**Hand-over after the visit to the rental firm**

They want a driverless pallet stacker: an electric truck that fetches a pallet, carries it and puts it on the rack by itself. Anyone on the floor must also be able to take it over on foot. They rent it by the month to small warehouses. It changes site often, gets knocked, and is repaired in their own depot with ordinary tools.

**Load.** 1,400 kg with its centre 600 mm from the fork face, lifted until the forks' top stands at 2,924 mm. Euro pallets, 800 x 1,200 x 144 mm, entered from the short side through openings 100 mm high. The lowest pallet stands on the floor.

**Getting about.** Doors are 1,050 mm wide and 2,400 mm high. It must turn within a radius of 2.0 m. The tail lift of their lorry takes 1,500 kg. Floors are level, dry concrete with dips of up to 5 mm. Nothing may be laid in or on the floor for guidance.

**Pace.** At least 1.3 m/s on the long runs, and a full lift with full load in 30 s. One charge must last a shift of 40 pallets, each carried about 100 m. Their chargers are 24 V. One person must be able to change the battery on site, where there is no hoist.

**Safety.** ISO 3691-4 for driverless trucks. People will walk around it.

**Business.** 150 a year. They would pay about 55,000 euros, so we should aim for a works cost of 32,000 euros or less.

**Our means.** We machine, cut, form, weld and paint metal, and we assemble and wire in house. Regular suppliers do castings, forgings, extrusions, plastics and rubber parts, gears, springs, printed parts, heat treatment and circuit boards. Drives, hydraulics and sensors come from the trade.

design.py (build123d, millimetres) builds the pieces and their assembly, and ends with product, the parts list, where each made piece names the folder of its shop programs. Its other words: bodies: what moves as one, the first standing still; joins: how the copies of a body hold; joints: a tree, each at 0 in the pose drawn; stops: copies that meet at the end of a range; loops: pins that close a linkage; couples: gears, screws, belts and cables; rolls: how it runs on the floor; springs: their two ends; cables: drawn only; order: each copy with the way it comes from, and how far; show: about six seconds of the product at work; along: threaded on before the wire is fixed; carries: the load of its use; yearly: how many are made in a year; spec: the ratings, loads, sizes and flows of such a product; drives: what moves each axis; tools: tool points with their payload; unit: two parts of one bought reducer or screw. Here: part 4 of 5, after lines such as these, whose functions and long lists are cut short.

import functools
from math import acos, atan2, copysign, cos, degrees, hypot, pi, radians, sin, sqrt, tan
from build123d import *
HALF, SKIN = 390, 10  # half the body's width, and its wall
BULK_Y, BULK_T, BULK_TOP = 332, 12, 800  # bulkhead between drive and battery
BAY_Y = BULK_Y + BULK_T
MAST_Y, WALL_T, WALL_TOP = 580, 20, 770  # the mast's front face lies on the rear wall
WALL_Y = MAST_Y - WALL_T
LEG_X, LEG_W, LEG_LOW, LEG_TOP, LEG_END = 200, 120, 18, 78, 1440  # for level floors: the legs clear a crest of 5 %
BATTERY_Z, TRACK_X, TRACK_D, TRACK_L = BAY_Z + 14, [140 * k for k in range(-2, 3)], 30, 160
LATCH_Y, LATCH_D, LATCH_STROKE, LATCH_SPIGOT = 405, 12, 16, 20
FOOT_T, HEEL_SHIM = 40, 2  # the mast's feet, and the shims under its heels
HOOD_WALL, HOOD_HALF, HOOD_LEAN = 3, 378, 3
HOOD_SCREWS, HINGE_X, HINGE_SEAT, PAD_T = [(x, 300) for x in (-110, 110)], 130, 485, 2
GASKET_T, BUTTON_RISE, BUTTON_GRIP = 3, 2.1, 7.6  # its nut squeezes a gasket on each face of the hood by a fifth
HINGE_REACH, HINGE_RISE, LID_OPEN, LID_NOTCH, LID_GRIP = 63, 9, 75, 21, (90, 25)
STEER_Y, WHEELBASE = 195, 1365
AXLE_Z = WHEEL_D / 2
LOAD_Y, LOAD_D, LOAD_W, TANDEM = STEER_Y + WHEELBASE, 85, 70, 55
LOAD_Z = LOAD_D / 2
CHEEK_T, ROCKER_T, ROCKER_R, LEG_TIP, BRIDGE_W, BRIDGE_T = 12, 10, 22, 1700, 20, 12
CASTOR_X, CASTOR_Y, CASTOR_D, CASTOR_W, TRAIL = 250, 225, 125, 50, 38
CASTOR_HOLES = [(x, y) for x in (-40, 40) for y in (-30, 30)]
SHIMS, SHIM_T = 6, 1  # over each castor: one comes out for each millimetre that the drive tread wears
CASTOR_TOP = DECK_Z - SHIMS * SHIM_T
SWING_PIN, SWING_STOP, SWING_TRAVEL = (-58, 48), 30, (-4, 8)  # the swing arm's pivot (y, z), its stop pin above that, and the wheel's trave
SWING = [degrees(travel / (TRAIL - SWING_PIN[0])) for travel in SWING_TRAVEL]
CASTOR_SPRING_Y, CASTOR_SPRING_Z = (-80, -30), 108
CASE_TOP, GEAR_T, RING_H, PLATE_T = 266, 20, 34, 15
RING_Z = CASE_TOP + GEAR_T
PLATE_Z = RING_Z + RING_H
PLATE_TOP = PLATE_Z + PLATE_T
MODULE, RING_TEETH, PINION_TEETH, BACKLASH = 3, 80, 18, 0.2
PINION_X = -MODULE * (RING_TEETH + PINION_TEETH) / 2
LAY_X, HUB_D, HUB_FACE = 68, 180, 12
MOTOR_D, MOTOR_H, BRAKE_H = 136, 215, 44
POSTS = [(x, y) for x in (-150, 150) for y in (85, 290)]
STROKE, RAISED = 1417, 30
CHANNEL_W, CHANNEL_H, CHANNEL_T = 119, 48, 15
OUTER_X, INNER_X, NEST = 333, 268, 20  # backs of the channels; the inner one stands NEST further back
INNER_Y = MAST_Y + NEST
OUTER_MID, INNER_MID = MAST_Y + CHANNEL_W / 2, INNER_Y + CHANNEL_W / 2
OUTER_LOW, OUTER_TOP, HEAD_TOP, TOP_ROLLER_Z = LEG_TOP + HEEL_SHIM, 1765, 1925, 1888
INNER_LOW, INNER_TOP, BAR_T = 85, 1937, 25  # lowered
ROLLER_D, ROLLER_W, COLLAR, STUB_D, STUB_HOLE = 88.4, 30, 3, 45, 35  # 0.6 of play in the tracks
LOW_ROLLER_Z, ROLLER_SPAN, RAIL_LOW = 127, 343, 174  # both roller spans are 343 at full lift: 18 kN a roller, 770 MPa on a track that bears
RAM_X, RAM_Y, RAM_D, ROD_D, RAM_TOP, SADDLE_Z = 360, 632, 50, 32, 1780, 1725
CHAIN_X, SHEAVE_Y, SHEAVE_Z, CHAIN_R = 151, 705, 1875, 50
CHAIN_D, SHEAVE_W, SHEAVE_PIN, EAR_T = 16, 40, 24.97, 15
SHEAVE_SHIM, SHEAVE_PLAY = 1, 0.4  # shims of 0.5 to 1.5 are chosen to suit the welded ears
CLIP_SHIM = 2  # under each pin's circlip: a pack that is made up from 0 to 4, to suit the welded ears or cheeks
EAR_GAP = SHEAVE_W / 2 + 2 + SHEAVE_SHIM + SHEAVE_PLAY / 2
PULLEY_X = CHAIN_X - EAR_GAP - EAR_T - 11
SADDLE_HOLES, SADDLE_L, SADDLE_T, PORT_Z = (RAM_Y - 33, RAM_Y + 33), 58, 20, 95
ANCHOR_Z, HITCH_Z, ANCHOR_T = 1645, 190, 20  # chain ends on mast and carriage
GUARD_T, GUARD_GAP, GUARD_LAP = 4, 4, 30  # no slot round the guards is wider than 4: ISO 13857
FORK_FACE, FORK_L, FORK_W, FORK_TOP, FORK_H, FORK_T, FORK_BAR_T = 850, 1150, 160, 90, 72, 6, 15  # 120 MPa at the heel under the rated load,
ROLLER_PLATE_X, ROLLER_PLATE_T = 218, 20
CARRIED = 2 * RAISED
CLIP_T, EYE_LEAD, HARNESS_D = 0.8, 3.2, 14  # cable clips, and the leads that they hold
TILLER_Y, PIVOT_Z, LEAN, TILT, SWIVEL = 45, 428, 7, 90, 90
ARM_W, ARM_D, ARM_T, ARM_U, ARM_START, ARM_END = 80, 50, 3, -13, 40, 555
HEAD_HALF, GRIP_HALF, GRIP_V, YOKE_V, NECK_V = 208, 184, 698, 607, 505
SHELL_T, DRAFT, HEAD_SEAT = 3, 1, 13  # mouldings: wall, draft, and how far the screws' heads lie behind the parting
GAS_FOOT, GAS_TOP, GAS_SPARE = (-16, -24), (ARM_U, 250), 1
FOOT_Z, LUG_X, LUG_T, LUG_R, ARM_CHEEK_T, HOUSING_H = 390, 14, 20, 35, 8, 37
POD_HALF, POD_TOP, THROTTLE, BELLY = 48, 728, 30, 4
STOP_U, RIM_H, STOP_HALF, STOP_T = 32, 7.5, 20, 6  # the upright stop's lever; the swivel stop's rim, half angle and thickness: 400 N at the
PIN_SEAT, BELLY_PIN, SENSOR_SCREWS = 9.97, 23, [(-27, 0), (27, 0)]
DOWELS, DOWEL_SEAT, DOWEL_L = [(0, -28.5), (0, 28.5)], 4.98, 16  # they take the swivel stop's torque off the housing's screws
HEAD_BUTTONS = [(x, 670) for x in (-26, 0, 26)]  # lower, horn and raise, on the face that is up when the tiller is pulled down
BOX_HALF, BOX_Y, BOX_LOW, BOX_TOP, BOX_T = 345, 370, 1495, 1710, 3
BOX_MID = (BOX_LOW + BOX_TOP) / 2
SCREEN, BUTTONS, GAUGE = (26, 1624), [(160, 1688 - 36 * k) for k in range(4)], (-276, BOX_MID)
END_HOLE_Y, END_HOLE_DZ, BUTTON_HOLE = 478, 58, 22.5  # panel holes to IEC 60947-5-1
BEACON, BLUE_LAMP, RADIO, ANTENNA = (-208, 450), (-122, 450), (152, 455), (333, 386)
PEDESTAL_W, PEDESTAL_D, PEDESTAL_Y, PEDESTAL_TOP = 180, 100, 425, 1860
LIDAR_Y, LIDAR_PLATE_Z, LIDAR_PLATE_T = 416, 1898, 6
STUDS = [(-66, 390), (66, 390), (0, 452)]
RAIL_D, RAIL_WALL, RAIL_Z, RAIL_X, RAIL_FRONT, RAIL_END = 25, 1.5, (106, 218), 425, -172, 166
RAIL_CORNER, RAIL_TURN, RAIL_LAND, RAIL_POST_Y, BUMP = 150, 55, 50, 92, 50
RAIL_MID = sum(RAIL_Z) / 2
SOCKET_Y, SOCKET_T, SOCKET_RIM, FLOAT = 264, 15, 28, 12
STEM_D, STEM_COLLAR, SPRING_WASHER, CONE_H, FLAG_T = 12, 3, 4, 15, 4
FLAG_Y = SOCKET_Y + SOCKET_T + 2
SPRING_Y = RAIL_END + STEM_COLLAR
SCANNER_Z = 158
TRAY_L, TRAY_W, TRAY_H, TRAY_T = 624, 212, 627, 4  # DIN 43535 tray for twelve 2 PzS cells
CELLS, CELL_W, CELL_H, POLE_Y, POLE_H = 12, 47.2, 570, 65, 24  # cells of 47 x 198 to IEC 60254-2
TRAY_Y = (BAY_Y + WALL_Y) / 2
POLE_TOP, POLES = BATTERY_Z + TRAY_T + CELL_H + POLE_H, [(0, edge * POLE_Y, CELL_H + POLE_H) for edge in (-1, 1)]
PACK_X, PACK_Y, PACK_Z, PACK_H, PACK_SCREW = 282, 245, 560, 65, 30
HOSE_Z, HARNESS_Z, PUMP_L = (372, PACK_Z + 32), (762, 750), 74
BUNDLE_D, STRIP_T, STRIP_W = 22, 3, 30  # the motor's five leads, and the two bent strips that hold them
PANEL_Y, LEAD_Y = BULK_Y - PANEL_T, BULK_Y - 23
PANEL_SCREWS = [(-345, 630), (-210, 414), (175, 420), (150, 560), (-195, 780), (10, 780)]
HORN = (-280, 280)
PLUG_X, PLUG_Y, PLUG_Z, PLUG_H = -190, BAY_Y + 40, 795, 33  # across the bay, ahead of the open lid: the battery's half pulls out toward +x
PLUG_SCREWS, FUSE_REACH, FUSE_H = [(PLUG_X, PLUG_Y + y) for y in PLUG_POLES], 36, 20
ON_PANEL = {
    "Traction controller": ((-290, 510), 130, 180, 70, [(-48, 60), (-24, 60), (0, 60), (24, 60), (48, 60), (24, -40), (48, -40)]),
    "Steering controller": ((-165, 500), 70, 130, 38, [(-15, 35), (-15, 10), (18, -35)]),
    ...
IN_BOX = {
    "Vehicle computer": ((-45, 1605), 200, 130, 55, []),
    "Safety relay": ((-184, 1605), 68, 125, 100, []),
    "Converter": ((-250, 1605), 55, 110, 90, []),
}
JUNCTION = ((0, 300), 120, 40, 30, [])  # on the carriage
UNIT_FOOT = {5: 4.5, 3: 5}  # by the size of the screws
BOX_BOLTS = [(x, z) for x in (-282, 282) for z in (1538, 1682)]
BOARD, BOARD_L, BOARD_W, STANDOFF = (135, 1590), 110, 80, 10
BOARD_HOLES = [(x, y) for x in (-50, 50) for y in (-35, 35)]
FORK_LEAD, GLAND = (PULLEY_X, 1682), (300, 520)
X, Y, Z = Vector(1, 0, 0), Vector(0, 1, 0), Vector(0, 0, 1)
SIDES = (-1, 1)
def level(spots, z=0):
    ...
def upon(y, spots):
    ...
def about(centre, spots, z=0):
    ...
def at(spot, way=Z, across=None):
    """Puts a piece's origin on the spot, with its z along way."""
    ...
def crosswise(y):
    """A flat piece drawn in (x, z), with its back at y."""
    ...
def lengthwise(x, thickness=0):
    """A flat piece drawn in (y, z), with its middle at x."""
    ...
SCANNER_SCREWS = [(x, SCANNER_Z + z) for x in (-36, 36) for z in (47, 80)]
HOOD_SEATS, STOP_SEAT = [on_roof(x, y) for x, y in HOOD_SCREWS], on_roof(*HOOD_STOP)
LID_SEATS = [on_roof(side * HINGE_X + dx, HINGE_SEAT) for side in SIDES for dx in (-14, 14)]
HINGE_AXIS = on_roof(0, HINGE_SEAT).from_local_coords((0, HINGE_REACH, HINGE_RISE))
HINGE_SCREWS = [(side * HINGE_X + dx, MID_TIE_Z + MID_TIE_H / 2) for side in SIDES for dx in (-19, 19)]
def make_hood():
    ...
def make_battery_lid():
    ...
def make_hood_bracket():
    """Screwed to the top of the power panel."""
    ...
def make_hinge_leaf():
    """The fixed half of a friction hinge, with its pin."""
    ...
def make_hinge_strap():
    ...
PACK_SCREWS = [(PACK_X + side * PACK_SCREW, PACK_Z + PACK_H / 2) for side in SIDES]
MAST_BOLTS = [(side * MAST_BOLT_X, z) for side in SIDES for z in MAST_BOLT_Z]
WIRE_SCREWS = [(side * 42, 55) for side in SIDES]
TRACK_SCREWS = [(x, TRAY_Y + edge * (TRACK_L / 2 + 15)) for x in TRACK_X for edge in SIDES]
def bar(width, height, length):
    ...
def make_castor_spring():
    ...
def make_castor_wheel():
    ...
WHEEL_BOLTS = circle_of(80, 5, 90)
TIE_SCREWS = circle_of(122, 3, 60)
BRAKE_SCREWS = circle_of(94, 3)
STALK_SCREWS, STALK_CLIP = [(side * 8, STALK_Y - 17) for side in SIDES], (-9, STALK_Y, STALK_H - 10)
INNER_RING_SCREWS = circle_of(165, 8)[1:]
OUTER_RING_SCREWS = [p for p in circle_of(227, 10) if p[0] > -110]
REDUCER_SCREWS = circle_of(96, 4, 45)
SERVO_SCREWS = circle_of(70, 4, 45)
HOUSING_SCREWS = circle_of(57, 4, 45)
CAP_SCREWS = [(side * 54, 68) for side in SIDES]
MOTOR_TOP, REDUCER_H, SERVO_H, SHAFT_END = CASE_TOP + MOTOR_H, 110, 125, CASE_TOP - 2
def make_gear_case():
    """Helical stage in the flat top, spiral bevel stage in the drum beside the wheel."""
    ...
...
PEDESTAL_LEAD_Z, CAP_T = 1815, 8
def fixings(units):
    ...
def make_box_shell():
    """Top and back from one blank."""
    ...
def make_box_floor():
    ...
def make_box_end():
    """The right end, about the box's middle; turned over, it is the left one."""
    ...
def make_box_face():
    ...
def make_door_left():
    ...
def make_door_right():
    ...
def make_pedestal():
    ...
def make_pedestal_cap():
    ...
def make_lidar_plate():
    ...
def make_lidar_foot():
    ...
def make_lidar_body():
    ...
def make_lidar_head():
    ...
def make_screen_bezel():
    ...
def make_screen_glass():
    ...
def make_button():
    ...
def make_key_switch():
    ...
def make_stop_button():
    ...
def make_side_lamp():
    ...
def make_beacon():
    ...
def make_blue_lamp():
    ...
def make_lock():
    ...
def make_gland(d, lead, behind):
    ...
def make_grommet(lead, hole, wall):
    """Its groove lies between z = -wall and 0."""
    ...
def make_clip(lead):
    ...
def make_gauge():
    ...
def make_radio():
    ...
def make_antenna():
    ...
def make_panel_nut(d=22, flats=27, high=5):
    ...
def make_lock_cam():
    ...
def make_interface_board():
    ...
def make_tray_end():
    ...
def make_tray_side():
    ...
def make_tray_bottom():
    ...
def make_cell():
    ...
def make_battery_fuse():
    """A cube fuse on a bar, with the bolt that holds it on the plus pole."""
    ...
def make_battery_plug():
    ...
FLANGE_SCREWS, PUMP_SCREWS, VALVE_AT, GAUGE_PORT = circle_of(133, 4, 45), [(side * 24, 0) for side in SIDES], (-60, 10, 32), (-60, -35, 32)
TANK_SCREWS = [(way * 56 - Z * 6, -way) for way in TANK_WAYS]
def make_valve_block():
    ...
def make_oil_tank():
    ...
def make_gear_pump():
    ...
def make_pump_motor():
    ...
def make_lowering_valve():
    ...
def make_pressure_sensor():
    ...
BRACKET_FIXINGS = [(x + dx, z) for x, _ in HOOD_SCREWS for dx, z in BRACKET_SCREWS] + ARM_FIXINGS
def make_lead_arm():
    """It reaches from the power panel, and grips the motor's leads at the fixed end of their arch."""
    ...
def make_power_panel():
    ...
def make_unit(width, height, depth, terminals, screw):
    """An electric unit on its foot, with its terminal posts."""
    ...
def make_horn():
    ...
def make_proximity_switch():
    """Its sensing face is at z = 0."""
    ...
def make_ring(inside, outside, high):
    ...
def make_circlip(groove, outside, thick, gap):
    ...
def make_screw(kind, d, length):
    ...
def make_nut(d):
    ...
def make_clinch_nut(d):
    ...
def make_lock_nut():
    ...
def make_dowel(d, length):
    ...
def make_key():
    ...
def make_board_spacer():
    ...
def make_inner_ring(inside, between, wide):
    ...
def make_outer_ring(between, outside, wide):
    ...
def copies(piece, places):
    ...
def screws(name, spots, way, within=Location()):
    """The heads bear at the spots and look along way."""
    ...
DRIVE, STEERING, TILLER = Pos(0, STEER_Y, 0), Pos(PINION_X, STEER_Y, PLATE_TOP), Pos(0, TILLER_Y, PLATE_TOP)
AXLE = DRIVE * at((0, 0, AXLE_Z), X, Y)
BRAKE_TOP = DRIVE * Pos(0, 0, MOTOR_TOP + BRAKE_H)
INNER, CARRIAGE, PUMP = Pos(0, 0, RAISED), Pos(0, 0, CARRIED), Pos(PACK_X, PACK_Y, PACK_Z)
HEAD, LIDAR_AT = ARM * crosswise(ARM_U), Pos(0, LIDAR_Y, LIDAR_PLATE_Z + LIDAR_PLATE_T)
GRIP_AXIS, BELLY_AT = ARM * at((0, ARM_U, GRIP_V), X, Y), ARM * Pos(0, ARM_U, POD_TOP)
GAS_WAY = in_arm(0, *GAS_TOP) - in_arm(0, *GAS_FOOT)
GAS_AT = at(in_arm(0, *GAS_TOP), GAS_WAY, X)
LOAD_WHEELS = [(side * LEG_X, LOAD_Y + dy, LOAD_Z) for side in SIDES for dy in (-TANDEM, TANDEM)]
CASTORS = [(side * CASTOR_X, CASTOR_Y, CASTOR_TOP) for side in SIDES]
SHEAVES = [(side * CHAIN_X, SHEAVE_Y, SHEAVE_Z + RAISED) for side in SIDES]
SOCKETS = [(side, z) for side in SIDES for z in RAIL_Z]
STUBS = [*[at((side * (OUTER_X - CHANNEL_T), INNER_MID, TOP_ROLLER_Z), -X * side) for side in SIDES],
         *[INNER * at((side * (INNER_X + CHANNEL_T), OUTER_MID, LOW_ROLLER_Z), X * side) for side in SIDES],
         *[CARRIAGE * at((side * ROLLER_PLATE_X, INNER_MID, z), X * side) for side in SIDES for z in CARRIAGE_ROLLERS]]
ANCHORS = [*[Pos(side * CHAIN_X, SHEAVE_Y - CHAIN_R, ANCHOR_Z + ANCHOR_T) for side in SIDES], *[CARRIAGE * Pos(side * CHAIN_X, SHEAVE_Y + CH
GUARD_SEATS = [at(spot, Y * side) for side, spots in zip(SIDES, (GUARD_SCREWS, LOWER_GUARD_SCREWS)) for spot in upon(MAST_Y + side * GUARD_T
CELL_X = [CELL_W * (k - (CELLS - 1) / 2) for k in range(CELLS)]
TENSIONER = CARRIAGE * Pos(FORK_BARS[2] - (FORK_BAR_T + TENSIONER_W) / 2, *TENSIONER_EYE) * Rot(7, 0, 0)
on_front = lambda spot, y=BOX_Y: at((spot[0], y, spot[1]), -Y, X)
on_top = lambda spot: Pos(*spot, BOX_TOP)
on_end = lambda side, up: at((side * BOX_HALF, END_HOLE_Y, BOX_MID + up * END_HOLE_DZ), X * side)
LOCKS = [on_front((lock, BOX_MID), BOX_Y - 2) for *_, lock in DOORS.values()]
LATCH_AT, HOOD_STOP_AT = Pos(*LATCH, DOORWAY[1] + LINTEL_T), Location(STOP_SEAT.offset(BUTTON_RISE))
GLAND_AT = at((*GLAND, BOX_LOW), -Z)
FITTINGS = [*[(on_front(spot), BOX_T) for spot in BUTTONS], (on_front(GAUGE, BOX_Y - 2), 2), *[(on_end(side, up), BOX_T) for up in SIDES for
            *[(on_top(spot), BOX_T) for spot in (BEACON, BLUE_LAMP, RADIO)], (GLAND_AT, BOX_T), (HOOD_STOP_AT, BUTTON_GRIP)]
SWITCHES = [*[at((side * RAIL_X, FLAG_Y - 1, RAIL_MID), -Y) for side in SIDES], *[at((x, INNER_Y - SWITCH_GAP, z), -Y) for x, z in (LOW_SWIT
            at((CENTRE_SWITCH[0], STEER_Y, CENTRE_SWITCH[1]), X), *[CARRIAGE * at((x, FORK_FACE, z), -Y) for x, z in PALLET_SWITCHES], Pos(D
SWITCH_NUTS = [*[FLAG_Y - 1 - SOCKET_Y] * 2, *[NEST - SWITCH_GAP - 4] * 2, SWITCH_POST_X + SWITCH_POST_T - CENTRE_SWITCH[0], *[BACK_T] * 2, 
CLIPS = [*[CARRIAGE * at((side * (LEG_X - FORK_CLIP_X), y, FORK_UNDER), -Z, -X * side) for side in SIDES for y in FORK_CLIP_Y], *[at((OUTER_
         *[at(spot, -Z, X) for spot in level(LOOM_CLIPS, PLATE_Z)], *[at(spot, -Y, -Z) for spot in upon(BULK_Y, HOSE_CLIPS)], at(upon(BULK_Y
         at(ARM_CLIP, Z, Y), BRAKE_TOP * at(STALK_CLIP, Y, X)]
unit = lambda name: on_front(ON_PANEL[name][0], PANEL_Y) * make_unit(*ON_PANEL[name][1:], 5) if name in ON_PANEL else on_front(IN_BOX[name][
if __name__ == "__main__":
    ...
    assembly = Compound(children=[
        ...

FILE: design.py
        *copies(make_castor_spring(), [at((x, y + CASTOR_SPRING_Y[0], CASTOR_SPRING_Z), Y) for x, y, _ in CASTORS]),  # Castor spring
        *copies(make_castor_wheel(), [at((x, y + TRAIL, CASTOR_D / 2), X) for x, y, _ in CASTORS]),  # Castor wheel
        *screws("Castor screw", [p for spot in CASTORS for p in about(spot, CASTOR_HOLES, CASTOR_TOP - 6)], -Z),  # Castor screw

        Pos(0, 0, PLATE_Z) * make_drive_plate(),  # Drive plate-1
        *screws("Post screw", level(POSTS, PLATE_TOP), Z),  # Post screw
        DRIVE * Pos(0, 0, RING_Z) * make_slewing_outer(),  # Slewing outer ring-1
        DRIVE * Pos(0, 0, RING_Z) * make_slewing_inner(),  # Slewing inner ring-1
        *screws("Outer ring screw", level(OUTER_RING_SCREWS, PLATE_TOP), Z, DRIVE),  # Outer ring screw
        *screws("Inner ring screw", level(INNER_RING_SCREWS, PLATE_Z - 12), Z, DRIVE),  # Inner ring screw
        DRIVE * Pos(0, 0, CASE_TOP) * make_ring_gear(),  # Ring gear-1
        DRIVE * make_gear_case(),  # Gear case-1
        AXLE * make_output_shaft(),  # Output shaft-1
        *copies(make_ring(30, 55, 17), [AXLE * Pos(0, 0, x) for x in (44, 96)]),  # Wheel bearing
        DRIVE * Pos(LAY_X, 0, 0) * make_lay_shaft(),  # Lay shaft-1
        *copies(make_ring(15, 35, 12), [DRIVE * Pos(LAY_X, 0, z) for z in (182, 230)]),  # Lay bearing
        DRIVE * make_input_pinion(),  # Input pinion-1
        AXLE * make_drive_hub(),  # Drive hub-1
        AXLE * make_drive_tyre(),  # Drive tyre-1
        *screws("Wheel bolt", level(WHEEL_BOLTS, HUB_FACE - 16), -Z, AXLE),  # Wheel bolt
        DRIVE * make_traction_stator(),  # Traction stator-1
        DRIVE * make_traction_rotor(),  # Traction rotor-1
        *copies(make_screw("ISO4762", 6, 220), [DRIVE * Pos(x, y, MOTOR_TOP - 10) for x, y in TIE_SCREWS]),  # Motor screw
        DRIVE * Pos(0, 0, MOTOR_TOP) * make_brake_magnet(),  # Brake magnet-1
        DRIVE * Pos(0, 0, MOTOR_TOP) * make_brake_disc(),  # Brake disc-1
        *screws("Brake screw", level(BRAKE_SCREWS, MOTOR_TOP + BRAKE_H), Z, DRIVE),  # Brake screw
        BRAKE_TOP * make_speed_encoder(),  # Speed encoder-1
        BRAKE_TOP * make_lead_stalk(),  # Lead stalk-1
        *screws("Stalk screw", level(STALK_SCREWS, STRIP_T), Z, BRAKE_TOP),  # Stalk screw
        *screws("Encoder screw", [(side * 23, 0, MOTOR_TOP + BRAKE_H + 2) for side in SIDES], Z, DRIVE),  # Encoder screw
        STEERING * make_reducer_case(),  # Reducer case-1
        STEERING * Rot(0, 0, 180 / PINION_TEETH) * make_reducer_carrier(),  # Reducer carrier-1
        STEERING * make_reducer_sun(),  # Reducer sun-1
        *screws("Reducer screw", level(REDUCER_SCREWS, 10), Z, STEERING),  # Reducer screw
        STEERING * Pos(0, 0, SHAFT_END - PLATE_TOP) * Rot(0, 0, 180 / PINION_TEETH) * make_steering_pinion(),  # Steering pinion-1
        STEERING * Pos(0, 0, SHAFT_END - PLATE_TOP) * Rot(0, 0, 180 / PINION_TEETH) * make_key(),  # Pinion key-1
        Pos(PINION_X, STEER_Y, SHAFT_END - 3) * make_ring(6.6, 28, 3),  # Pinion washer-1
        *screws("Pinion screw", [(PINION_X, STEER_Y, SHAFT_END - 3)], -Z),  # Pinion screw
        STEERING * Pos(0, 0, REDUCER_H) * make_servo_stator(),  # Servo stator-1
        STEERING * Pos(0, 0, REDUCER_H) * make_servo_rotor(),  # Servo rotor-1
        STEERING * Pos(0, 0, REDUCER_H + SERVO_H) * make_steering_encoder(),  # Steering encoder-1
        *screws("Servo screw", level(SERVO_SCREWS, REDUCER_H + 8), Z, STEERING),  # Servo screw

        upright(-1, OUTER_X, OUTER_MID, OUTER_LOW) * make_outer_upright_left(),  # Outer upright left-1
        upright(1, OUTER_X, OUTER_MID, OUTER_LOW) * make_outer_upright_right(),  # Outer upright right-1
        *copies(make_mast_head(), [lengthwise(side * (OUTER_X - CHANNEL_T / 2), CHANNEL_T) for side in SIDES]),  # Mast head
        *copies(make_mast_lug(), [Rot(0, 0, 180) * crosswise(-MAST_Y), crosswise(MAST_Y + WALL_T)]),  # Mast lug
        crosswise(MAST_Y) * make_top_tie(),  # Top tie-1
        crosswise(MAST_Y) * make_mid_tie(),  # Mid tie-1
        *copies(make_anchor_bracket(), [Pos(side * CHAIN_X, 0, ANCHOR_Z) for side in SIDES]),  # Anchor bracket
        *copies(make_screw("ISO10642", 16, 40), [at(spot, -Y) for spot in upon(WALL_Y, MAST_BOLTS)]),  # Mast bolt
        *copies(make_roller_stub(), STUBS[:2] + STUBS[4:]),  # Roller stub
        *copies(make_low_stub(), STUBS[2:4]),  # Low stub
        *copies(make_mast_roller(), [stub * Pos(0, 0, COLLAR) for stub in STUBS]),  # Mast roller
        INNER * upright(-1, INNER_X, INNER_MID, INNER_LOW) * make_inner_upright_left(),  # Inner upright left-1
        INNER * upright(1, INNER_X, INNER_MID, INNER_LOW) * make_inner_upright_right(),  # Inner upright right-1
        *copies(make_mast_rail(), [INNER * upright(-side, -INNER_X, INNER_MID, RAIL_LOW) for side in SIDES]),  # Mast rail
        INNER * crosswise(INNER_Y + CHANNEL_T) * make_inner_tie(),  # Inner tie-1
        INNER * Pos(0, 0, INNER_TOP) * make_top_bar(),  # Top bar-1
        *screws("Bar screw", level(TOP_SCREWS, INNER_TOP + BAR_T), Z, INNER),  # Bar screw
        *screws("Rod screw", [(side * RAM_X, RAM_Y, INNER_TOP + BAR_T) for side in SIDES], Z, INNER),  # Rod screw
        *copies(make_sheave_ear(), [Pos(spot) * lengthwise(edge * (EAR_GAP + EAR_T / 2), EAR_T) for spot in SHEAVES for edge in SIDES]),  # Sheave ear
        *copies(make_sheave(), [at(spot, X) for spot in SHEAVES]),  # Sheave
        *copies(make_inner_ring(25, 37, 17), [at(spot, X * edge) * Pos(0, 0, SHEAVE_W / 2 - 17) for spot in SHEAVES for edge in SIDES]),  # Sheave inner ring
        *copies(make_outer_ring(37, 62, 17), [at(spot, X * edge) * Pos(0, 0, SHEAVE_W / 2 - 17) for spot in SHEAVES for edge in SIDES]),  # Sheave outer ring
        *copies(make_ring(25.1, 35, 2), [at(spot, X * edge) * Pos(0, 0, SHEAVE_W / 2) for spot in SHEAVES for edge in SIDES]),  # Sheave washer
        *copies(make_ring(25.1, 35, SHEAVE_SHIM), [at(spot, X * edge) * Pos(0, 0, SHEAVE_W / 2 + 2) for spot in SHEAVES for edge in SIDES]),  # Sheave shim
        *copies(make_ring(25.1, 35, SHEAVE_W - 34), [at(spot, X) * Pos(0, 0, 17 - SHEAVE_W / 2) for spot in SHEAVES]),  # Sheave spacer
        *screws("Ear screw", [(x + edge * (EAR_GAP + EAR_T / 2), y + SHEAVE_PIN / 2 + 16, z) for x, y, z in SHEAVES for edge in SIDES], Y),  # Ear screw
        at(SHEAVES[0], X) * Pos(0, 0, -EAR_GAP - EAR_T) * make_sheave_pin_left(),  # Sheave pin left-1
        at(SHEAVES[1], -X) * Pos(0, 0, -EAR_GAP - EAR_T) * make_sheave_pin_right(),  # Sheave pin right-1
        *copies(make_ring(25.1, 35, CLIP_SHIM), [at(spot, -X * side) * Pos(0, 0, grip - 0.2 - CLIP_SHIM - EAR_GAP - EAR_T) for side, spot, grip in zip(SIDES, SHEAVES, PIN_GRIP.values())]),  # Clip shim
        *copies(make_circlip(23.9, 28.3, 1.2, 8), [at(spot, -X * side) * Pos(0, 0, grip + 0.05 - EAR_GAP - EAR_T) for side, spot, grip in zip(SIDES, SHEAVES, PIN_GRIP.values())]),  # Circlip 25
        INNER * at((PULLEY_X, SHEAVE_Y, SHEAVE_Z), X) * make_cable_pulley(),  # Cable pulley-1
        *copies(make_chain_anchor(), ANCHORS),  # Chain anchor
        *copies(make_nut(16), [anchor * Pos(0, 0, z) for anchor in ANCHORS for z in (0, -ANCHOR_T - 14.8)]),  # Anchor nut
        *copies(make_ram_barrel(), [Pos(side * RAM_X, RAM_Y, LEG_TOP) for side in SIDES]),  # Ram barrel
        *copies(make_ram_rod(), [INNER * Pos(side * RAM_X, RAM_Y, LEG_TOP) for side in SIDES]),  # Ram rod
        *copies(make_ring(11, 34, 3), [at((side * RAM_X, RAM_Y, LEG_TOP - FOOT_T), -Z) for side in SIDES]),  # Ram washer
        *screws("Ram screw", [(side * RAM_X, RAM_Y, LEG_TOP - FOOT_T - 3) for side in SIDES], -Z),  # Ram screw
        *copies(make_ram_saddle(), [Pos(side * OUTER_X, RAM_Y, SADDLE_Z) * Rot(0, 0, 90 - 90 * side) for side in SIDES]),  # Ram saddle
        *[s for side in SIDES for s in screws("Saddle screw", [(side * (OUTER_X + SADDLE_L), y, SADDLE_Z + SADDLE_T / 2) for y in SADDLE_HOLES], X * side)],  # Saddle screw
        crosswise(MAST_Y) * make_mast_guard(),  # Mast guard-1
        crosswise(MAST_Y + GUARD_T) * make_lower_guard(),  # Lower guard-1
        *copies(make_ring(6.4, 12, 1.6), GUARD_SEATS),  # Guard washer
        *[s for seat in GUARD_SEATS for s in screws("Guard screw", [(0, 0, 1.6)], Z, seat)],  # Guard screw
        Pos(0, MAST_Y, WIRE_SCREWS[0][1]) * make_draw_wire_encoder(),  # Draw-wire encoder-1
        *screws("Wire screw", upon(MAST_Y + 5, WIRE_SCREWS), Y),  # Wire screw
        at(upon(MAST_Y, [FORK_LEAD])[0], Y) * make_gland(16, 7, 8),  # Fork lead gland-1
        *copies(make_proximity_switch(), SWITCHES[:5]),  # Proximity switch
        *copies(make_proximity_switch(), SWITCHES[5:7]),  # Pallet sensor
        SWITCHES[7] * make_proximity_switch(),  # Door switch-1
        *copies(make_panel_nut(12, 17, 4), [switch * Pos(0, 0, z) for switch, z in zip(SWITCHES, SWITCH_NUTS)]),  # Switch nut

        CARRIAGE * crosswise(FORK_FACE) * make_back_plate(),  # Back plate-1
        *copies(make_fork_bar(), [CARRIAGE * lengthwise(x, FORK_BAR_T) for x in FORK_BARS]),  # Fork bar
        *copies(make_fork_deck(), [CARRIAGE * Pos(side * LEG_X, 0, FORK_UNDER) for side in SIDES]),  # Fork deck
        *copies(make_fork_nose(), [CARRIAGE * Pos(side * LEG_X, 0, FORK_UNDER - 20) for side in SIDES]),  # Fork nose
        *copies(make_roller_plate(), [CARRIAGE * lengthwise(side * (ROLLER_PLATE_X - ROLLER_PLATE_T / 2), ROLLER_PLATE_T) for side in SIDES]),  # Roller plate
        *copies(make_chain_hitch(), [CARRIAGE * Pos(0, 0, HITCH_Z + ANCHOR_T) * Rot(0, 180, 0), CARRIAGE * Pos(0, 0, HITCH_Z)]),  # Chain hitch
        CARRIAGE * Pos(0, 0, HITCH_Z) * make_wire_tab(),  # Wire tab-1
        CARRIAGE * on_front(JUNCTION[0], BACK_Y) * make_unit(*JUNCTION[1:], 5),  # Fork junction-1
        *screws("Junction screw", upon(BACK_Y - UNIT_FOOT[5], JUNCTION_SCREWS), -Y, CARRIAGE),  # Junction screw
        TENSIONER * make_lead_tensioner(),  # Lead tensioner-1
        *screws("Tensioner screw", [(-TENSIONER_W / 2, 0, 0)], -X, TENSIONER),  # Tensioner screw
        *copies(make_photocell(), [CARRIAGE * Pos(side * LEG_X, EYE_Y, FORK_UNDER) for side in SIDES]),  # Photocell
        *screws("Photocell screw", [p for side in SIDES for p in about((side * LEG_X, EYE_Y), EYE_SCREWS, FORK_UNDER - 11)], -Z, CARRIAGE),  # Photocell screw
        *copies(make_clip(EYE_LEAD), CLIPS[:8]),  # Fork clip
        *copies(make_clip(HARNESS_D), CLIPS[8:15]),  # Harness clip
        *copies(make_clip(BUNDLE_D), CLIPS[15:]),  # Lead clip
        *[s for clip in CLIPS for s in screws("Clip screw", [(0, 0, CLIP_T)], Z, clip)],  # Clip screw

        TILLER * make_tiller_housing(),  # Tiller housing-1
        *screws("Housing screw", level(HOUSING_SCREWS, -PLATE_T), -Z, TILLER),  # Housing screw
        *copies(make_tiller_cone(), [TILLER * Pos(0, 0, z) for z in (0, HOUSING_H - 15)]),  # Tiller inner ring
        *copies(make_outer_ring(35, 47, 15), [TILLER * Pos(0, 0, z) for z in (0, HOUSING_H - 15)]),  # Tiller outer ring
        TILLER * make_tiller_spindle(),  # Tiller spindle-1
        TILLER * make_spindle_nut(),  # Spindle nut-1
        *copies(make_dowel(5, DOWEL_L), [TILLER * Pos(spot) for spot in level(DOWELS, -DOWEL_L / 2)]),  # Housing dowel
        TILLER * Pos(0, 0, -PLATE_T) * make_tiller_sensor(),  # Tiller sensor-1
        TILLER * Pos(0, 0, -PLATE_T) * make_tiller_magnet(),  # Tiller magnet-1
        *screws("Sensor screw", level(SENSOR_SCREWS, -PLATE_T - 2), -Z, TILLER),  # Sensor screw
        TILLER * Pos(0, 0, FLANGE_Z - STOP_T) * make_swivel_stop(),  # Swivel stop-1
        Pos() * make_nose_cap(),  # Nose cap-1
        *screws("Cap screw", level(CAP_SCREWS, CAP_SEAT), Z),  # Cap screw
        *copies(make_tiller_lug(), [ARM * lengthwise(side * (LUG_X + LUG_T / 2), LUG_T) for side in SIDES]),  # Tiller lug
        *copies(make_tiller_bush(), [ARM * at((side * (LUG_X + LUG_T), 0, 0), X * side) for side in SIDES]),  # Tiller bush
        ARM * Pos(0, ARM_U, ARM_START) * make_tiller_arm(),  # Tiller arm-1
        *copies(make_arm_cheek(), [ARM * lengthwise(side * (ARM_W + ARM_CHEEK_T) / 2, ARM_CHEEK_T) for side in SIDES]),  # Arm cheek
        ARM * at((-ARM_W / 2, STOP_U - STOP_W / 2, ARM_START + 15), X, Y) * make_tiller_stop(),  # Tiller stop-1
        *screws("Stop screw", STOP_SCREWS, Z, ARM),  # Stop screw
        ARM * at((TILT_X, ARM_BACK, TILT_V), -Y, X) * make_tilt_switch(),  # Tilt switch-1
        *screws("Tilt screw", upon(ARM_BACK + ARM_T, TILT_SCREWS), Y, ARM),  # Tilt screw
        ARM * at((-ARM_W / 2 - ARM_CHEEK_T, 0, 0), X) * make_pivot_pin(),  # Pivot pin-1
        ARM * at((ARM_W / 2 + ARM_CHEEK_T, 0, 0), X) * make_ring(16.1, 22, CLIP_SHIM),  # Pivot shim-1
        ARM * at((PIVOT_GRIP + 0.05 - ARM_W / 2 - ARM_CHEEK_T, 0, 0), X) * make_circlip(15.2, 21, 1, 5),  # Circlip 16-1
        GAS_AT * make_gas_spring_tube(),  # Gas spring tube-1
        GAS_AT * make_gas_spring_rod(),  # Gas spring rod-1
        ARM * at((-30, *GAS_FOOT), X) * make_dowel(10, 60),  # Gas foot pin-1
        ARM * at((-ARM_W / 2, *GAS_TOP), X) * make_dowel(10, ARM_W),  # Gas top pin-1
        HEAD * make_yoke_front(),  # Yoke front-1
        HEAD * Rot(0, 180, 0) * make_yoke_rear(),  # Yoke rear-1
        *screws("Yoke screw", [p for spots, _ in YOKE_BOSSES for p in level(spots, -HEAD_SEAT)], -Z, HEAD),  # Yoke screw
        HEAD * make_pod_front(),  # Pod front-1
        HEAD * Rot(0, 180, 0) * make_pod_rear(),  # Pod rear-1
        *screws("Pod screw", level(POD_BOSSES[0][0], -HEAD_SEAT), -Z, HEAD),  # Pod screw
        *copies(make_head_button(), [HEAD * at(spot, -Z) for spot in level(HEAD_BUTTONS, -POD_H)]),  # Head button
        *copies(make_panel_nut(12, 14, 2), [HEAD * Pos(spot) for spot in level(HEAD_BUTTONS, SHELL_T - POD_H)]),  # Button nut
        ARM * Pos(0, ARM_U, YOKE_V) * make_head_bush(),  # Head bush-1
        GRIP_AXIS * make_grip_bar(),  # Grip bar-1
        *copies(make_grip(), [ARM * at((side * (POD_HALF + 28.5), ARM_U, GRIP_V), X * side) for side in SIDES]),  # Grip
        GRIP_AXIS * make_throttle_case(),  # Throttle case-1
        GRIP_AXIS * make_throttle_sleeve(),  # Throttle sleeve-1
        *copies(make_butterfly(), [GRIP_AXIS * Pos(0, 0, side * (POD_HALF + 14)) for side in SIDES]),  # Butterfly
        BELLY_AT * make_belly_switch(),  # Belly switch-1
        BELLY_AT * make_belly_plunger(),  # Belly plunger-1
        BELLY_AT * make_belly_button(),  # Belly button-1
        BELLY_AT * at((0, -6, BELLY_PIN), Y) * make_dowel(3, 12),  # Belly pin-1

        *copies(make_bumper_rail(), [Pos(0, 0, z) for z in RAIL_Z]),  # Bumper rail
        *copies(make_bumper_post(), [at((side * RAIL_X, RAIL_POST_Y, RAIL_MID), Y, Z) for side in SIDES]),  # Bumper post
        *copies(make_bumper_stem(), [at((side * RAIL_X, RAIL_END, z), Y) for side, z in SOCKETS]),  # Bumper stem
        *copies(make_bumper_spring(), [at((side * RAIL_X, SPRING_Y, z), Y) for side, z in SOCKETS]),  # Bumper spring
        *copies(make_ring(13.5, 44, SPRING_WASHER), [at((side * RAIL_X, SOCKET_Y, z), -Y) for side, z in SOCKETS]),  # Bumper washer
        *copies(make_bumper_cone(), [at((side * RAIL_X, FLAG_Y - CONE_H, z), Y) for side, z in SOCKETS]),  # Bumper cone
        *copies(make_bumper_flag(), [at((side * RAIL_X, FLAG_Y, RAIL_MID), Y, X) for side in SIDES]),  # Bumper flag

        *screws("Bumper screw", [(side * RAIL_X, FLAG_Y + FLAG_T, z) for side, z in SOCKETS], Y),  # Bumper screw
        Pos(0, 0, SCANNER_Z) * make_scanner(),  # Scanner-1
        Pos(0, -55, SCANNER_Z + 92) * make_scanner_window(),  # Scanner window-1
        *screws("Scanner screw", upon(SKIN, SCANNER_SCREWS), Y),  # Scanner screw

        PUMP * make_valve_block(),  # Valve block-1
        PUMP * make_oil_tank(),  # Oil tank-1
        PUMP * make_gear_pump(),  # Gear pump-1
        PUMP * make_pump_motor(),  # Pump motor-1
        PUMP * at(VALVE_AT, -X) * make_lowering_valve(),  # Lowering valve-1
        PUMP * at(GAUGE_PORT, -X) * make_pressure_sensor(),  # Pressure sensor-1
        *screws("Flange screw", level(FLANGE_SCREWS, PACK_H + 8), Z, PUMP),  # Flange screw
        *screws("Pump screw", level(PUMP_SCREWS, -PUMP_L), -Z, PUMP),  # Pump screw
        *[s for spot, way in TANK_SCREWS for s in screws("Tank screw", [spot], -way, PUMP)],  # Tank screw
        *screws("Pack screw", upon(BAY_Y, PACK_SCREWS), Y),  # Pack screw
        crosswise(BULK_Y) * make_power_panel(),  # Power panel-1
        *screws("Panel screw", upon(PANEL_Y, PANEL_SCREWS), -Y),  # Panel screw
        unit("Traction controller"),  # Traction controller-1
        unit("Steering controller"),  # Steering controller-1
        unit("Pump controller"),  # Pump controller-1
        unit("Main contactor"),  # Main contactor-1
        unit("Second contactor"),  # Second contactor-1
        unit("Chassis controller"),  # Chassis controller-1
        unit("Pump fuse"),  # Pump fuse-1
        unit("Traction fuse"),  # Traction fuse-1
        unit("Control fuse"),  # Control fuse-1
        unit("Key relay"),  # Key relay-1
        unit("Steering fuse"),  # Steering fuse-1
        unit("Terminal strip"),  # Terminal strip-1
        *copies(make_hood_bracket(), [Pos(x, 0, 0) for x, _ in HOOD_SCREWS]),  # Hood bracket
        Pos() * make_lead_arm(),  # Lead arm-1
        *screws("Bracket screw", upon(PANEL_Y - 3, BRACKET_FIXINGS), -Y),  # Bracket screw
        *screws("Unit screw", upon(PANEL_Y - UNIT_FOOT[5], fixings(ON_PANEL)), -Y),  # Unit screw
        on_front(HORN, BULK_Y) * make_horn(),  # Horn-1
        Pos(0, TRAY_Y, BATTERY_Z) * make_tray_bottom(),  # Tray bottom-1
        *copies(make_tray_end(), [Pos(0, TRAY_Y, BATTERY_Z) * lengthwise(side * (TRAY_L - TRAY_T) / 2, TRAY_T) for side in SIDES]),  # Tray end
        *copies(make_tray_side(), [Pos(0, 0, BATTERY_Z) * crosswise(TRAY_Y + y) for y in (TRAY_T - TRAY_W / 2, TRAY_W / 2)]),  # Tray side
        *copies(make_cell(), [Pos(x, TRAY_Y, BATTERY_Z + TRAY_T) for x in CELL_X]),  # Cell
        *copies(bar(24, 198, CELL_H), [Pos(side * (TRAY_L / 2 - TRAY_T - 12.2), TRAY_Y, BATTERY_Z + TRAY_T) for side in SIDES]),  # Cell packer
        Pos(CELL_X[0], TRAY_Y + POLE_Y, POLE_TOP) * make_battery_fuse(),  # Battery fuse-1
        Pos(PLUG_X, PLUG_Y, PLUG_Z) * make_battery_plug(),  # Battery plug-1
        *screws("Plug screw", level(PLUG_SCREWS, PLUG_Z + PLUG_H), Z),  # Plug screw

        Pos() * make_box_shell(),  # Box shell-1
        Pos(0, 0, BOX_LOW) * make_box_floor(),  # Box floor-1
        *copies(make_box_end(), [Pos(0, 0, BOX_MID) * Rot(0, turn, 0) for turn in (180, 0)]),  # Box end
        crosswise(FACE_Y) * make_box_face(),  # Box face-1
        crosswise(BOX_Y) * make_door_left(),  # Door left-1
        crosswise(BOX_Y) * make_door_right(),  # Door right-1
        *screws("Face screw", upon(BOX_Y - 2, FACE_SCREWS), -Y),  # Face screw
        *copies(make_clinch_nut(4), [at(spot, Y) for spot in upon(FACE_Y + BOX_T, FACE_SCREWS)]),  # Face nut
        *screws("Box bolt", upon(BOX_IN, BOX_BOLTS), -Y),  # Box bolt
        on_front(SCREEN) * make_screen_bezel(),  # Screen bezel-1
        on_front(SCREEN) * make_screen_glass(),  # Screen glass-1
        *screws("Screen screw", level(SCREEN_SCREWS, -BOX_T), -Z, on_front(SCREEN)),  # Screen screw
        on_front(BUTTONS[0]) * make_key_switch(),  # Key switch-1
        *copies(make_button(), [on_front(spot) for spot in BUTTONS[1:3]]),  # Button
        on_front(BUTTONS[3]) * make_button(),  # Reset button-1
        on_front(GAUGE, BOX_Y - 2) * make_gauge(),  # Gauge-1
        *copies(make_stop_button(), [*[on_end(side, -1) for side in SIDES], HOOD_STOP_AT]),  # Stop button
        *copies(make_ring(22, 32, GASKET_T), [HOOD_STOP_AT * Pos(0, 0, -z) for z in (GASKET_T, BUTTON_GRIP)]),  # Button gasket
        *copies(make_side_lamp(), [on_end(side, 1) for side in SIDES]),  # Side lamp
        on_top(BEACON) * make_beacon(),  # Beacon-1
        on_top(BLUE_LAMP) * make_blue_lamp(),  # Blue lamp-1
        on_top(RADIO) * make_radio(),  # Radio-1
        on_top(ANTENNA) * make_antenna(),  # Antenna-1
        on_top(ANTENNA) * Pos(0, 0, -BOX_T - 3) * make_panel_nut(6, 10, 3),  # Antenna nut-1
        GLAND_AT * make_gland(22, HARNESS_D, 12),  # Gland-1
        *copies(make_grommet(6, 10, 4), [at((side * PEDESTAL_W / 2, PEDESTAL_Y + 10, PEDESTAL_LEAD_Z), X * side) for side in SIDES]),  # Lidar grommet
        on_front(FORK_LEAD, BOX_IN) * make_grommet(7, 14, BOX_T),  # Fork lead grommet-1
        at((0, PEDESTAL_Y, BOX_TOP - BOX_T), -Z) * make_grommet(16, BUTTON_HOLE, BOX_T),  # Roof grommet-1
        *copies(make_panel_nut(), [place * Pos(0, 0, -panel - 5) for place, panel in FITTINGS]),  # Panel nut
        *copies(make_lock(), LOCKS),  # Lock
        *copies(make_lock_cam(), [lock * Pos(0, 0, -2) * Rot(180, 0, turn) for lock, turn in zip(LOCKS, (0, 180))]),  # Lock cam
        unit("Vehicle computer"),  # Vehicle computer-1
        unit("Safety relay"),  # Safety relay-1
        unit("Converter"),  # Converter-1
        *screws("Box unit screw", upon(BOX_IN - UNIT_FOOT[3], fixings(IN_BOX)), -Y),  # Box unit screw
        *copies(make_board_spacer(), [on_front(BOARD, BOX_IN) * Pos(x, y) for x, y in BOARD_HOLES]),  # Board spacer
        on_front(BOARD, BOX_IN - STANDOFF) * make_interface_board(),  # Interface board-1
        *screws("Board screw", level(BOARD_HOLES, 1.6), Z, on_front(BOARD, BOX_IN - STANDOFF)),  # Board screw
        Pos(0, PEDESTAL_Y, BOX_TOP) * make_pedestal(),  # Pedestal-1
        Pos(0, 0, PEDESTAL_TOP - CAP_T) * make_pedestal_cap(),  # Pedestal cap-1
        *copies(make_screw("ROD", 8, 60), [Pos(x, y, PEDESTAL_TOP - CAP_T + 60) for x, y in STUDS]),  # Levelling stud
        *copies(make_nut(8), [Pos(x, y, z) for z in (PEDESTAL_TOP, LIDAR_PLATE_Z - 6.8, LIDAR_PLATE_Z + LIDAR_PLATE_T) for x, y in STUDS]),  # Levelling nut
        Pos(0, 0, LIDAR_PLATE_Z) * make_lidar_plate(),  # Lidar plate-1
        LIDAR_AT * make_lidar_foot(),  # Lidar foot-1
        LIDAR_AT * make_lidar_body(),  # Lidar body-1
        LIDAR_AT * make_lidar_head(),  # Lidar head-1
        *screws("Lidar screw", level(LIDAR_SCREWS, -LIDAR_PLATE_T), -Z, LIDAR_AT),  # Lidar screw

        Pos() * make_hood(),  # Hood-1
        Pos() * make_battery_lid(),  # Battery lid-1
        *copies(make_ring(6, 18, PAD_T), [Location(seat.offset(z)) for seats in (HOOD_SEATS, LID_SEATS) for z in (-HOOD_WALL - PAD_T, 0) for seat in seats]),  # Rubber washer
        *[s for seat in HOOD_SEATS for s in screws("Hood screw", [(0, 0, PAD_T)], Z, Location(seat))],  # Hood screw
        *copies(make_clinch_nut(6), [Location(seat.offset(-HOOD_WALL - PAD_T - 3)) * Rot(180, 0, 0) for seat in HOOD_SEATS]),  # Hood nut
        *copies(make_hinge_leaf(), [Pos(HINGE_AXIS + X * side * HINGE_X) for side in SIDES]),  # Hinge leaf
        *copies(make_hinge_strap(), [at(HINGE_AXIS + X * side * HINGE_X, LID_SEATS[0].z_dir, X) for side in SIDES]),  # Hinge strap
        *screws("Hinge screw", upon(WALL_Y - 3, HINGE_SCREWS), -Y),  # Hinge screw
        *[s for seat in LID_SEATS for s in screws("Lid screw", [(0, 0, PAD_T + 3)], Z, Location(seat))],  # Lid screw
        *copies(make_lock_nut(), [Location(seat.offset(-HOOD_WALL - PAD_T)) * Rot(180, 0, 0) for seat in LID_SEATS]),  # Lid nut
    ])


# ================================================================ bodies, joins and joints
def no(name, *numbers):
    return [f"{name}-{k}" for k in numbers]


def every(name, count):
    return no(name, *range(1, count + 1))


def one(*names):
    return [f"{name}-1" for name in names]


def joined(how, first, second):
    """Each copy of first to its partner in second; a single copy on either side goes with all of the other."""
    count = max(len(first), len(second))
    return [[first[k * len(first) // count], second[k * len(second) // count], how] for k in range(count)]


LEFT_RIGHT, FLANKS = ("left", "right"), one("Side plate", "Door frame")
OUTER_UPRIGHTS, INNER_UPRIGHTS = one("Outer upright left", "Outer upright right"), one("Inner upright left", "Inner upright right")
LOAD_NAMES = [f"{side} {end} load wheel" for side in LEFT_RIGHT for end in ("front", "rear")]
bodies = {
    "chassis": [],
    "drive unit": one("Gear case", "Ring gear", "Slewing inner ring", "Traction stator", "Brake magnet", "Speed encoder", "Lead stalk") + every("Wheel bearing", 2) + every("Lay bearing", 2) + every("Inner ring screw", 7)
    + every("Motor screw", 3) + every("Brake screw", 3) + every("Encoder screw", 2) + every("Stalk screw", 2) + no("Lead clip", 2) + no("Clip screw", 17),
    "drive wheel": one("Output shaft", "Drive hub", "Drive tyre") + every("Wheel bolt", 5),
    "lay shaft": one("Lay shaft"),
    "traction rotor": one("Traction rotor", "Input pinion", "Brake disc"),
    "steering pinion": one("Steering pinion", "Reducer carrier", "Pinion key", "Pinion washer", "Pinion screw"),
    "servo rotor": one("Servo rotor", "Reducer sun"),
    "inner mast": INNER_UPRIGHTS + one("Inner tie", "Top bar", "Sheave pin left", "Sheave pin right") + every("Mast rail", 2) + every("Low stub", 2) + no("Mast roller", 3, 4) + every("Bar screw", 8) + every("Rod screw", 2)
    + every("Ram rod", 2) + every("Sheave ear", 4) + every("Sheave inner ring", 4) + every("Sheave washer", 4) + every("Sheave shim", 4) + every("Sheave spacer", 2) + every("Ear screw", 4) + every("Clip shim", 2) + every("Circlip 25", 2),
    **{f"{side} sheave": no("Sheave", k + 1) + no("Sheave outer ring", 2 * k + 1, 2 * k + 2) for k, side in enumerate(LEFT_RIGHT)},
    "cable pulley": one("Cable pulley"),
    "carriage": one("Back plate", "Wire tab", "Fork junction", "Lead tensioner", "Tensioner screw") + every("Junction screw", 2) + every("Fork bar", 4) + every("Fork deck", 2) + every("Fork nose", 2)
    + every("Roller plate", 2) + every("Chain hitch", 2) + no("Roller stub", 3, 4, 5, 6) + no("Mast roller", 5, 6, 7, 8) + no("Chain anchor", 3, 4) + no("Anchor nut", 5, 6, 7, 8)
    + every("Photocell", 2) + every("Photocell screw", 4) + every("Fork clip", 8) + every("Clip screw", 8) + every("Pallet sensor", 2) + no("Switch nut", 6, 7),
    **{f"{side} rocker": [copy for name in ("Rocker", "Rocker bush", "Load axle", "Load spacer") for copy in no(name, 2 * k + 1, 2 * k + 2)]
       + [copy for name in ("Load inner ring", "Load washer", "Axle screw") for copy in no(name, *range(4 * k + 1, 4 * k + 5))] for k, side in enumerate(LEFT_RIGHT)},
    **{name: no("Load hub", k + 1) + no("Load tyre", k + 1) + no("Load outer ring", 2 * k + 1, 2 * k + 2) for k, name in enumerate(LOAD_NAMES)},
    **{f"{side} castor": no("Castor fork", k + 1) + no("Castor spring", k + 1) for k, side in enumerate(LEFT_RIGHT)},
    **{f"{side} castor arm": no("Castor arm", k + 1) for k, side in enumerate(LEFT_RIGHT)},
    **{f"{side} castor wheel": no("Castor wheel", k + 1) for k, side in enumerate(LEFT_RIGHT)},
    "tiller foot": one("Tiller spindle", "Tiller magnet", "Spindle nut", "Swivel stop", "Gas foot pin") + every("Tiller inner ring", 2) + every("Tiller lug", 2) + every("Tiller bush", 2),
    "tiller": one("Tiller arm", "Tiller stop", "Tilt switch", "Pivot pin", "Pivot shim", "Circlip 16", "Gas top pin", "Yoke front", "Yoke rear", "Pod front", "Pod rear", "Head bush", "Grip bar", "Throttle case", "Belly switch")
    + every("Arm cheek", 2) + every("Yoke screw", 6) + every("Pod screw", 2) + every("Tilt screw", 2) + every("Grip", 2) + every("Stop screw", 2) + every("Head button", 3) + every("Button nut", 3),
    "gas tube": one("Gas spring tube"),
    "gas rod": one("Gas spring rod"),
    "throttle": one("Throttle sleeve") + every("Butterfly", 2),
    "belly button": one("Belly plunger", "Belly button", "Belly pin"),
    "bumper": every("Bumper rail", 2) + every("Bumper post", 2) + every("Bumper stem", 4) + every("Bumper cone", 4) + every("Bumper flag", 2) + every("Bumper screw", 4),
    "latch": one("Latch bolt"),
    "lid": one("Battery lid") + every("Hinge strap", 2) + every("Lid screw", 4) + every("Lid nut", 4) + no("Rubber washer", *range(5, 13)),
}

# All welds are MAG, made in a fixture before painting: fillets, plug welds at the stubs, and butt welds in the bevels that are drawn, dressed flush, at the mast heads, mast lugs, mast feet, side plate, door frame and leg cheeks.
# The mast rails are welded to the inner uprights in both their bevels, over the whole length and in turn, and dressed flush: throats of 8 take the top roller's 18 kN at 10 MPa.
# Every metric screw without a lock nut, but those of hood, guard and box front, goes in with medium threadlocker.
welds = [
    (one("Skirt"), one("Deck", "Bulkhead") + FLANKS + every("Bumper socket", 2) + every("Hood rest", 2)),
    (one("Deck"), one("Bulkhead", "Switch post") + every("Post", 4)),
    (one("Bulkhead"), FLANKS + every("Leg", 2) + one("Battery floor", "Door lintel", "Plug shelf")),
    (one("Rear wall"), FLANKS + every("Leg", 2) + one("Battery floor", "Door lintel") + every("Mast foot", 2)),
    (one("Battery floor"), no("Battery stop", 1) + every("Leg", 2)), (one("Battery door"), no("Battery stop", 2, 3)),
    (every("Leg", 2), every("Leg cheek", 4)), (every("Leg", 2), every("Mast foot", 2)), (every("Leg", 2), every("Fork pad", 2)), (every("Leg nose", 2), every("Leg cheek", 4)), (every("Leg bridge", 2), every("Leg cheek", 4)),
    (OUTER_UPRIGHTS, every("Mast head", 2)), (OUTER_UPRIGHTS, every("Mast lug", 2)), (OUTER_UPRIGHTS, one("Top tie")), (OUTER_UPRIGHTS, one("Mid tie")),
    (one("Top tie"), every("Anchor bracket", 2)), (every("Mast head", 2), no("Roller stub", 1, 2)),
    (INNER_UPRIGHTS, one("Inner tie")), (INNER_UPRIGHTS, every("Mast rail", 2)), (INNER_UPRIGHTS, every("Low stub", 2)), (one("Top bar"), every("Sheave ear", 4)),
    (one("Back plate"), every("Fork bar", 4) + every("Fork deck", 2) + every("Roller plate", 2) + every("Chain hitch", 2) + one("Wire tab")),
    (every("Fork deck", 2), every("Fork bar", 4)), (every("Fork deck", 2), every("Fork nose", 2)), (every("Fork deck", 2), every("Roller plate", 2)),
    (every("Roller plate", 2), every("Chain hitch", 2)), (every("Roller plate", 2), no("Roller stub", 3, 4, 5, 6)),
    (one("Tiller spindle"), every("Tiller lug", 2) + one("Swivel stop")), (one("Tiller arm"), every("Arm cheek", 2) + one("Tiller stop")), (one("Tiller stop"), every("Arm cheek", 2)),
    (no("Bumper rail", 1), every("Bumper post", 2) + no("Bumper stem", 1, 3)), (no("Bumper rail", 2), every("Bumper post", 2) + no("Bumper stem", 2, 4)),
    (one("Box shell"), every("Box end", 2) + one("Box floor", "Pedestal")), (one("Box floor"), every("Box end", 2)), (one("Pedestal"), one("Pedestal cap")),
    (one("Tray bottom"), every("Tray end", 2) + every("Tray side", 2)), (no("Tray end", 1), every("Tray side", 2)), (no("Tray end", 2), every("Tray side", 2)),
]
presses = [
    (no("Roller stub", 1, 2) + every("Low stub", 2) + no("Roller stub", 3, 4, 5, 6), every("Mast roller", 8)),
    (every("Load hub", 4), every("Load outer ring", 8)), (every("Rocker", 4), every("Rocker bush", 4)), (every("Sheave", 2), every("Sheave outer ring", 4)),
    (one("Tiller housing"), every("Tiller outer ring", 2)),  # their cones are a push fit on the spindle, between its shoulder and its nut
    (every("Tiller lug", 2), every("Tiller bush", 2)), (every("Tiller lug", 2), one("Gas foot pin")), (one("Tiller arm"), one("Gas top pin")),
    (one("Grip bar"), every("Grip", 2)), (one("Throttle sleeve"), every("Butterfly", 2)), (one("Belly plunger"), one("Belly button", "Belly pin")),
    (one("Traction rotor"), one("Input pinion")), (one("Drive plate"), every("Housing dowel", 2)), (every("Hood bracket", 2), every("Hood nut", 2)), (every("Box end", 2), every("Face nut", 4)),
]
joins = [
    *[j for pair in welds for j in joined("weld", *pair)], *[j for pair in presses for j in joined("press", *pair)],
    *joined("glue", every("Load hub", 4) + one("Drive hub"), every("Load tyre", 4) + one("Drive tyre")),  # the treads are cast and bonded on the hubs
    *joined("rests", every("Cell", CELLS) + every("Cell packer", 2), one("Tray bottom")), *joined("rests", one("Tray bottom"), every("Battery roller", len(TRACK_X))),
]


def joint(name, kind, on, moves, spot, axis, span=None, **more):
    return {"name": name, "type": kind, "on": on, "moves": moves, "at": list(spot), "axis": list(axis), **({"range": span} if span else {}), **more}


ARM_UP, ARM_AFT = in_arm(0, 0, 1) - in_arm(0, 0, 0), in_arm(0, 1, 0) - in_arm(0, 0, 0)
LIFT_RANGE = [-RAISED, STROKE - RAISED]
BRIDGE_RISE = LEG_TOP - BRIDGE_T - LOAD_Z
ROCK = degrees(acos(ROCKER_R / hypot(BRIDGE_RISE, BRIDGE_W / 2)) - atan2(BRIDGE_W / 2, BRIDGE_RISE))
joints = [
    joint("steering", "hinge", "chassis", "drive unit", (0, STEER_Y, RING_Z + 16), Z, [-90, 90]),
    joint("traction", "hinge", "drive unit", "drive wheel", (52, STEER_Y, AXLE_Z), X),
    joint("lay shaft", "hinge", "drive unit", "lay shaft", (LAY_X, STEER_Y, 210), Z),
    joint("traction rotor", "hinge", "drive unit", "traction rotor", (0, STEER_Y, CASE_TOP + 10), Z),
    joint("steering pinion", "hinge", "chassis", "steering pinion", (PINION_X, STEER_Y, PLATE_TOP + 10), Z),
    joint("servo rotor", "hinge", "chassis", "servo rotor", (PINION_X, STEER_Y, PLATE_TOP + REDUCER_H + 8), Z),
    joint("mast lift", "slide", "chassis", "inner mast", (RAM_X, RAM_Y, RAM_TOP - 20), Z, LIFT_RANGE),
    joint("fork lift", "slide", "inner mast", "carriage", (0, INNER_MID, CARRIED + sum(CARRIAGE_ROLLERS) / 2), Z, LIFT_RANGE),
    *[joint(f"{side} sheave", "hinge", "inner mast", f"{side} sheave", spot, X) for side, spot in zip(LEFT_RIGHT, SHEAVES)],
    joint("cable pulley", "hinge", "inner mast", "cable pulley", (PULLEY_X, SHEAVE_Y, SHEAVE_Z + RAISED), X),
    *[joint(f"{name} rocker", "hinge", "chassis", f"{name} rocker", (side * LEG_X, LOAD_Y, LOAD_Z), X, [-ROCK, ROCK], holds_by="load") for side, name in zip(SIDES, LEFT_RIGHT)],  # the floor sets it
    *[joint(name, "hinge", f"{name.split()[0]} rocker", name, spot, X) for name, spot in zip(LOAD_NAMES, LOAD_WHEELS)],
    *[joint(f"{side} castor", "hinge", "chassis", f"{side} castor", (x, y, z - 20), Z) for side, (x, y, z) in zip(LEFT_RIGHT, CASTORS)],
    *[joint(f"{side} castor arm", "hinge", f"{side} castor", f"{side} castor arm", (x, y + SWING_PIN[0], SWING_PIN[1]), X, SWING, holds_by="load") for side, (x, y, _) in zip(LEFT_RIGHT, CASTORS)],  # its spring presses the wheel on the floor
    *[joint(f"{side} castor wheel", "hinge", f"{side} castor arm", f"{side} castor wheel", (x, y + TRAIL, CASTOR_D / 2), X) for side, (x, y, _) in zip(LEFT_RIGHT, CASTORS)],
    joint("tiller swivel", "hinge", "chassis", "tiller foot", (0, TILLER_Y, PLATE_TOP + HOUSING_H / 2), Z, [-SWIVEL, SWIVEL], holds_by="hand"),
    joint("tiller", "hinge", "tiller foot", "tiller", (0, TILLER_Y, PIVOT_Z), X, [0, TILT], holds_by="hand"),  # let go, the gas spring raises it: 27 N m at the low stop, against 21 of weight and 3 of friction
    joint("gas spring eye", "hinge", "tiller", "gas tube", in_arm(0, *GAS_TOP), X),
    joint("gas spring", "slide", "gas tube", "gas rod", in_arm(0, *GAS_TOP) - GAS_WAY.normalized() * 155, GAS_WAY.normalized(), [-GAS_SPARE, 113]),
    joint("throttle", "hinge", "tiller", "throttle", in_arm(0, ARM_U, GRIP_V), X, [-THROTTLE, THROTTLE], holds_by=one("Throttle case", "Throttle sleeve")),  # a spring in the unit centres it
    joint("belly button", "slide", "tiller", "belly button", in_arm(0, ARM_U, POD_TOP + 10), -ARM_UP, [0, BELLY], holds_by=one("Belly switch", "Belly plunger")),  # a spring in the unit returns it
    joint("bumper", "slide", "chassis", "bumper", (RAIL_X, SOCKET_Y, RAIL_Z[1]), Y, [0, BUMP]),  # it also floats 12 to each side
    joint("battery latch", "slide", "chassis", "latch", LATCH_AT.position, Z, [0, LATCH_STROKE], holds_by=one("Latch case", "Latch bolt")),  # a spring in the unit shoots it
    joint("battery lid", "hinge", "chassis", "lid", HINGE_AXIS + X * HINGE_X, -X, [0, LID_OPEN], holds_by=one("Hinge leaf", "Hinge strap")),
]


# ================================================================ order of assembly
def put(names, way=None, travel=80):
    return [{"put": names, **({"from": [round(v, 5) for v in way], "travel": travel} if way else {})}]


def steered(names, *moves):
    return [{"put": names, "path": [[round(v, 3) for v in move] for move in moves]}]


def past(steps, name, shift):
    """The step pushes a piece that gives way off its place."""
    return [{**steps[0], "aside": {f"{name}-1": [round(v, 3) for v in shift]}}]


def from_sides(names, way, travel=80):
    """The first half of the copies comes from -way, the second from +way."""
    return put(names[: len(names) // 2], -way, travel) + put(names[len(names) // 2:], way, travel)


def group(name, *steps):
    return [{"group": name, "steps": sum(steps, [])}]


def bearing(kind, k):
    return no(f"{kind} inner ring", k) + no(f"{kind} outer ring", k)


def wheel_group(kind, k, name, *core, between=[]):
    """A hub with a bearing from each side."""
    return group(name, *core, put(bearing(kind, 2 * k - 1), -X), between, put(bearing(kind, 2 * k), X))


chassis_steps = [
    put(one("Bulkhead")), put(every("Leg", 2), Y), put(one("Rear wall"), Z, 100), put(one("Battery floor"), Z, 800), put(no("Battery stop", 1), Z, 800), put(one("Door lintel", "Plug shelf"), Z), put(every("Mast foot", 2), Y, 200),
    put(every("Fork pad", 2), Z), put(every("Leg cheek", 4), Y), put(every("Leg nose", 2), Y), put(every("Leg bridge", 2), Z), put(one("Deck"), -Y), put(every("Post", 4) + one("Switch post"), Z), put(one("Skirt"), -Y, 400), from_sides(FLANKS, X),
    from_sides(every("Bumper socket", 2), X), put(every("Hood rest", 2), Z, 600), put(every("Bulkhead grommet", 4), -Y, 30), put(every("Wall grommet", 3), Y, 40), from_sides(every("Skirt grommet", 2), X, 30),
    *[steered(no("Roller frame", k) + no("Battery roller", k), Z * 35, X * 750) for k in range(1, len(TRACK_X) + 1)], put(every("Roller screw", len(TRACK_SCREWS)), Z, 40),
    put(one("Door switch"), Z, 40), put(no("Switch nut", 8), Z, 40), put(one("Latch case", "Latch bolt"), Z), put(every("Latch screw", 2), Z),
]
idle_wheel_steps = [
    *[wheel_group("Load", k, f"load wheel {k}", put(no("Load hub", k)), put(no("Load tyre", k), X, 90), between=put(no("Load spacer", k), X)) for k in (1, 2, 3, 4)],
    *[group(f"bushed rocker {k}", put(no("Rocker", k)), put(no("Rocker bush", k), X, 20)) for k in (1, 2, 3, 4)],
    *[group(f"rocker {k}", put([f"@bushed rocker {2 * k - 1}"]), put(no("Load axle", 2 * k - 1, 2 * k), X), put(no("Load washer", 4 * k - 3, 4 * k - 1), X, 100), put([f"@load wheel {2 * k - 1}"], X, 100),
            put([f"@load wheel {2 * k}"], X, 100), put(no("Load washer", 4 * k - 2, 4 * k), X), put([f"@bushed rocker {2 * k}"], X), from_sides(no("Axle screw", *range(4 * k - 3, 4 * k + 1)), Y, 20)) for k in (1, 2)],
    put(["@rocker 1"], -Z, 120), put(["@rocker 2"], -Z, 120), from_sides(every("Rocker pin", 2), X, 140), put(every("Set screw", 4), Z),
    *[put(no("Castor shim", k, SHIMS + k), -Z, 180) for k in range(SHIMS, 0, -1)],
    *[put([f"Castor {name}-{k}" for name in ("plate", "fork", "arm", "spring", "wheel")], -Z, 180) for k in (1, 2)], put(every("Castor screw", 8), -Z, 40),
]
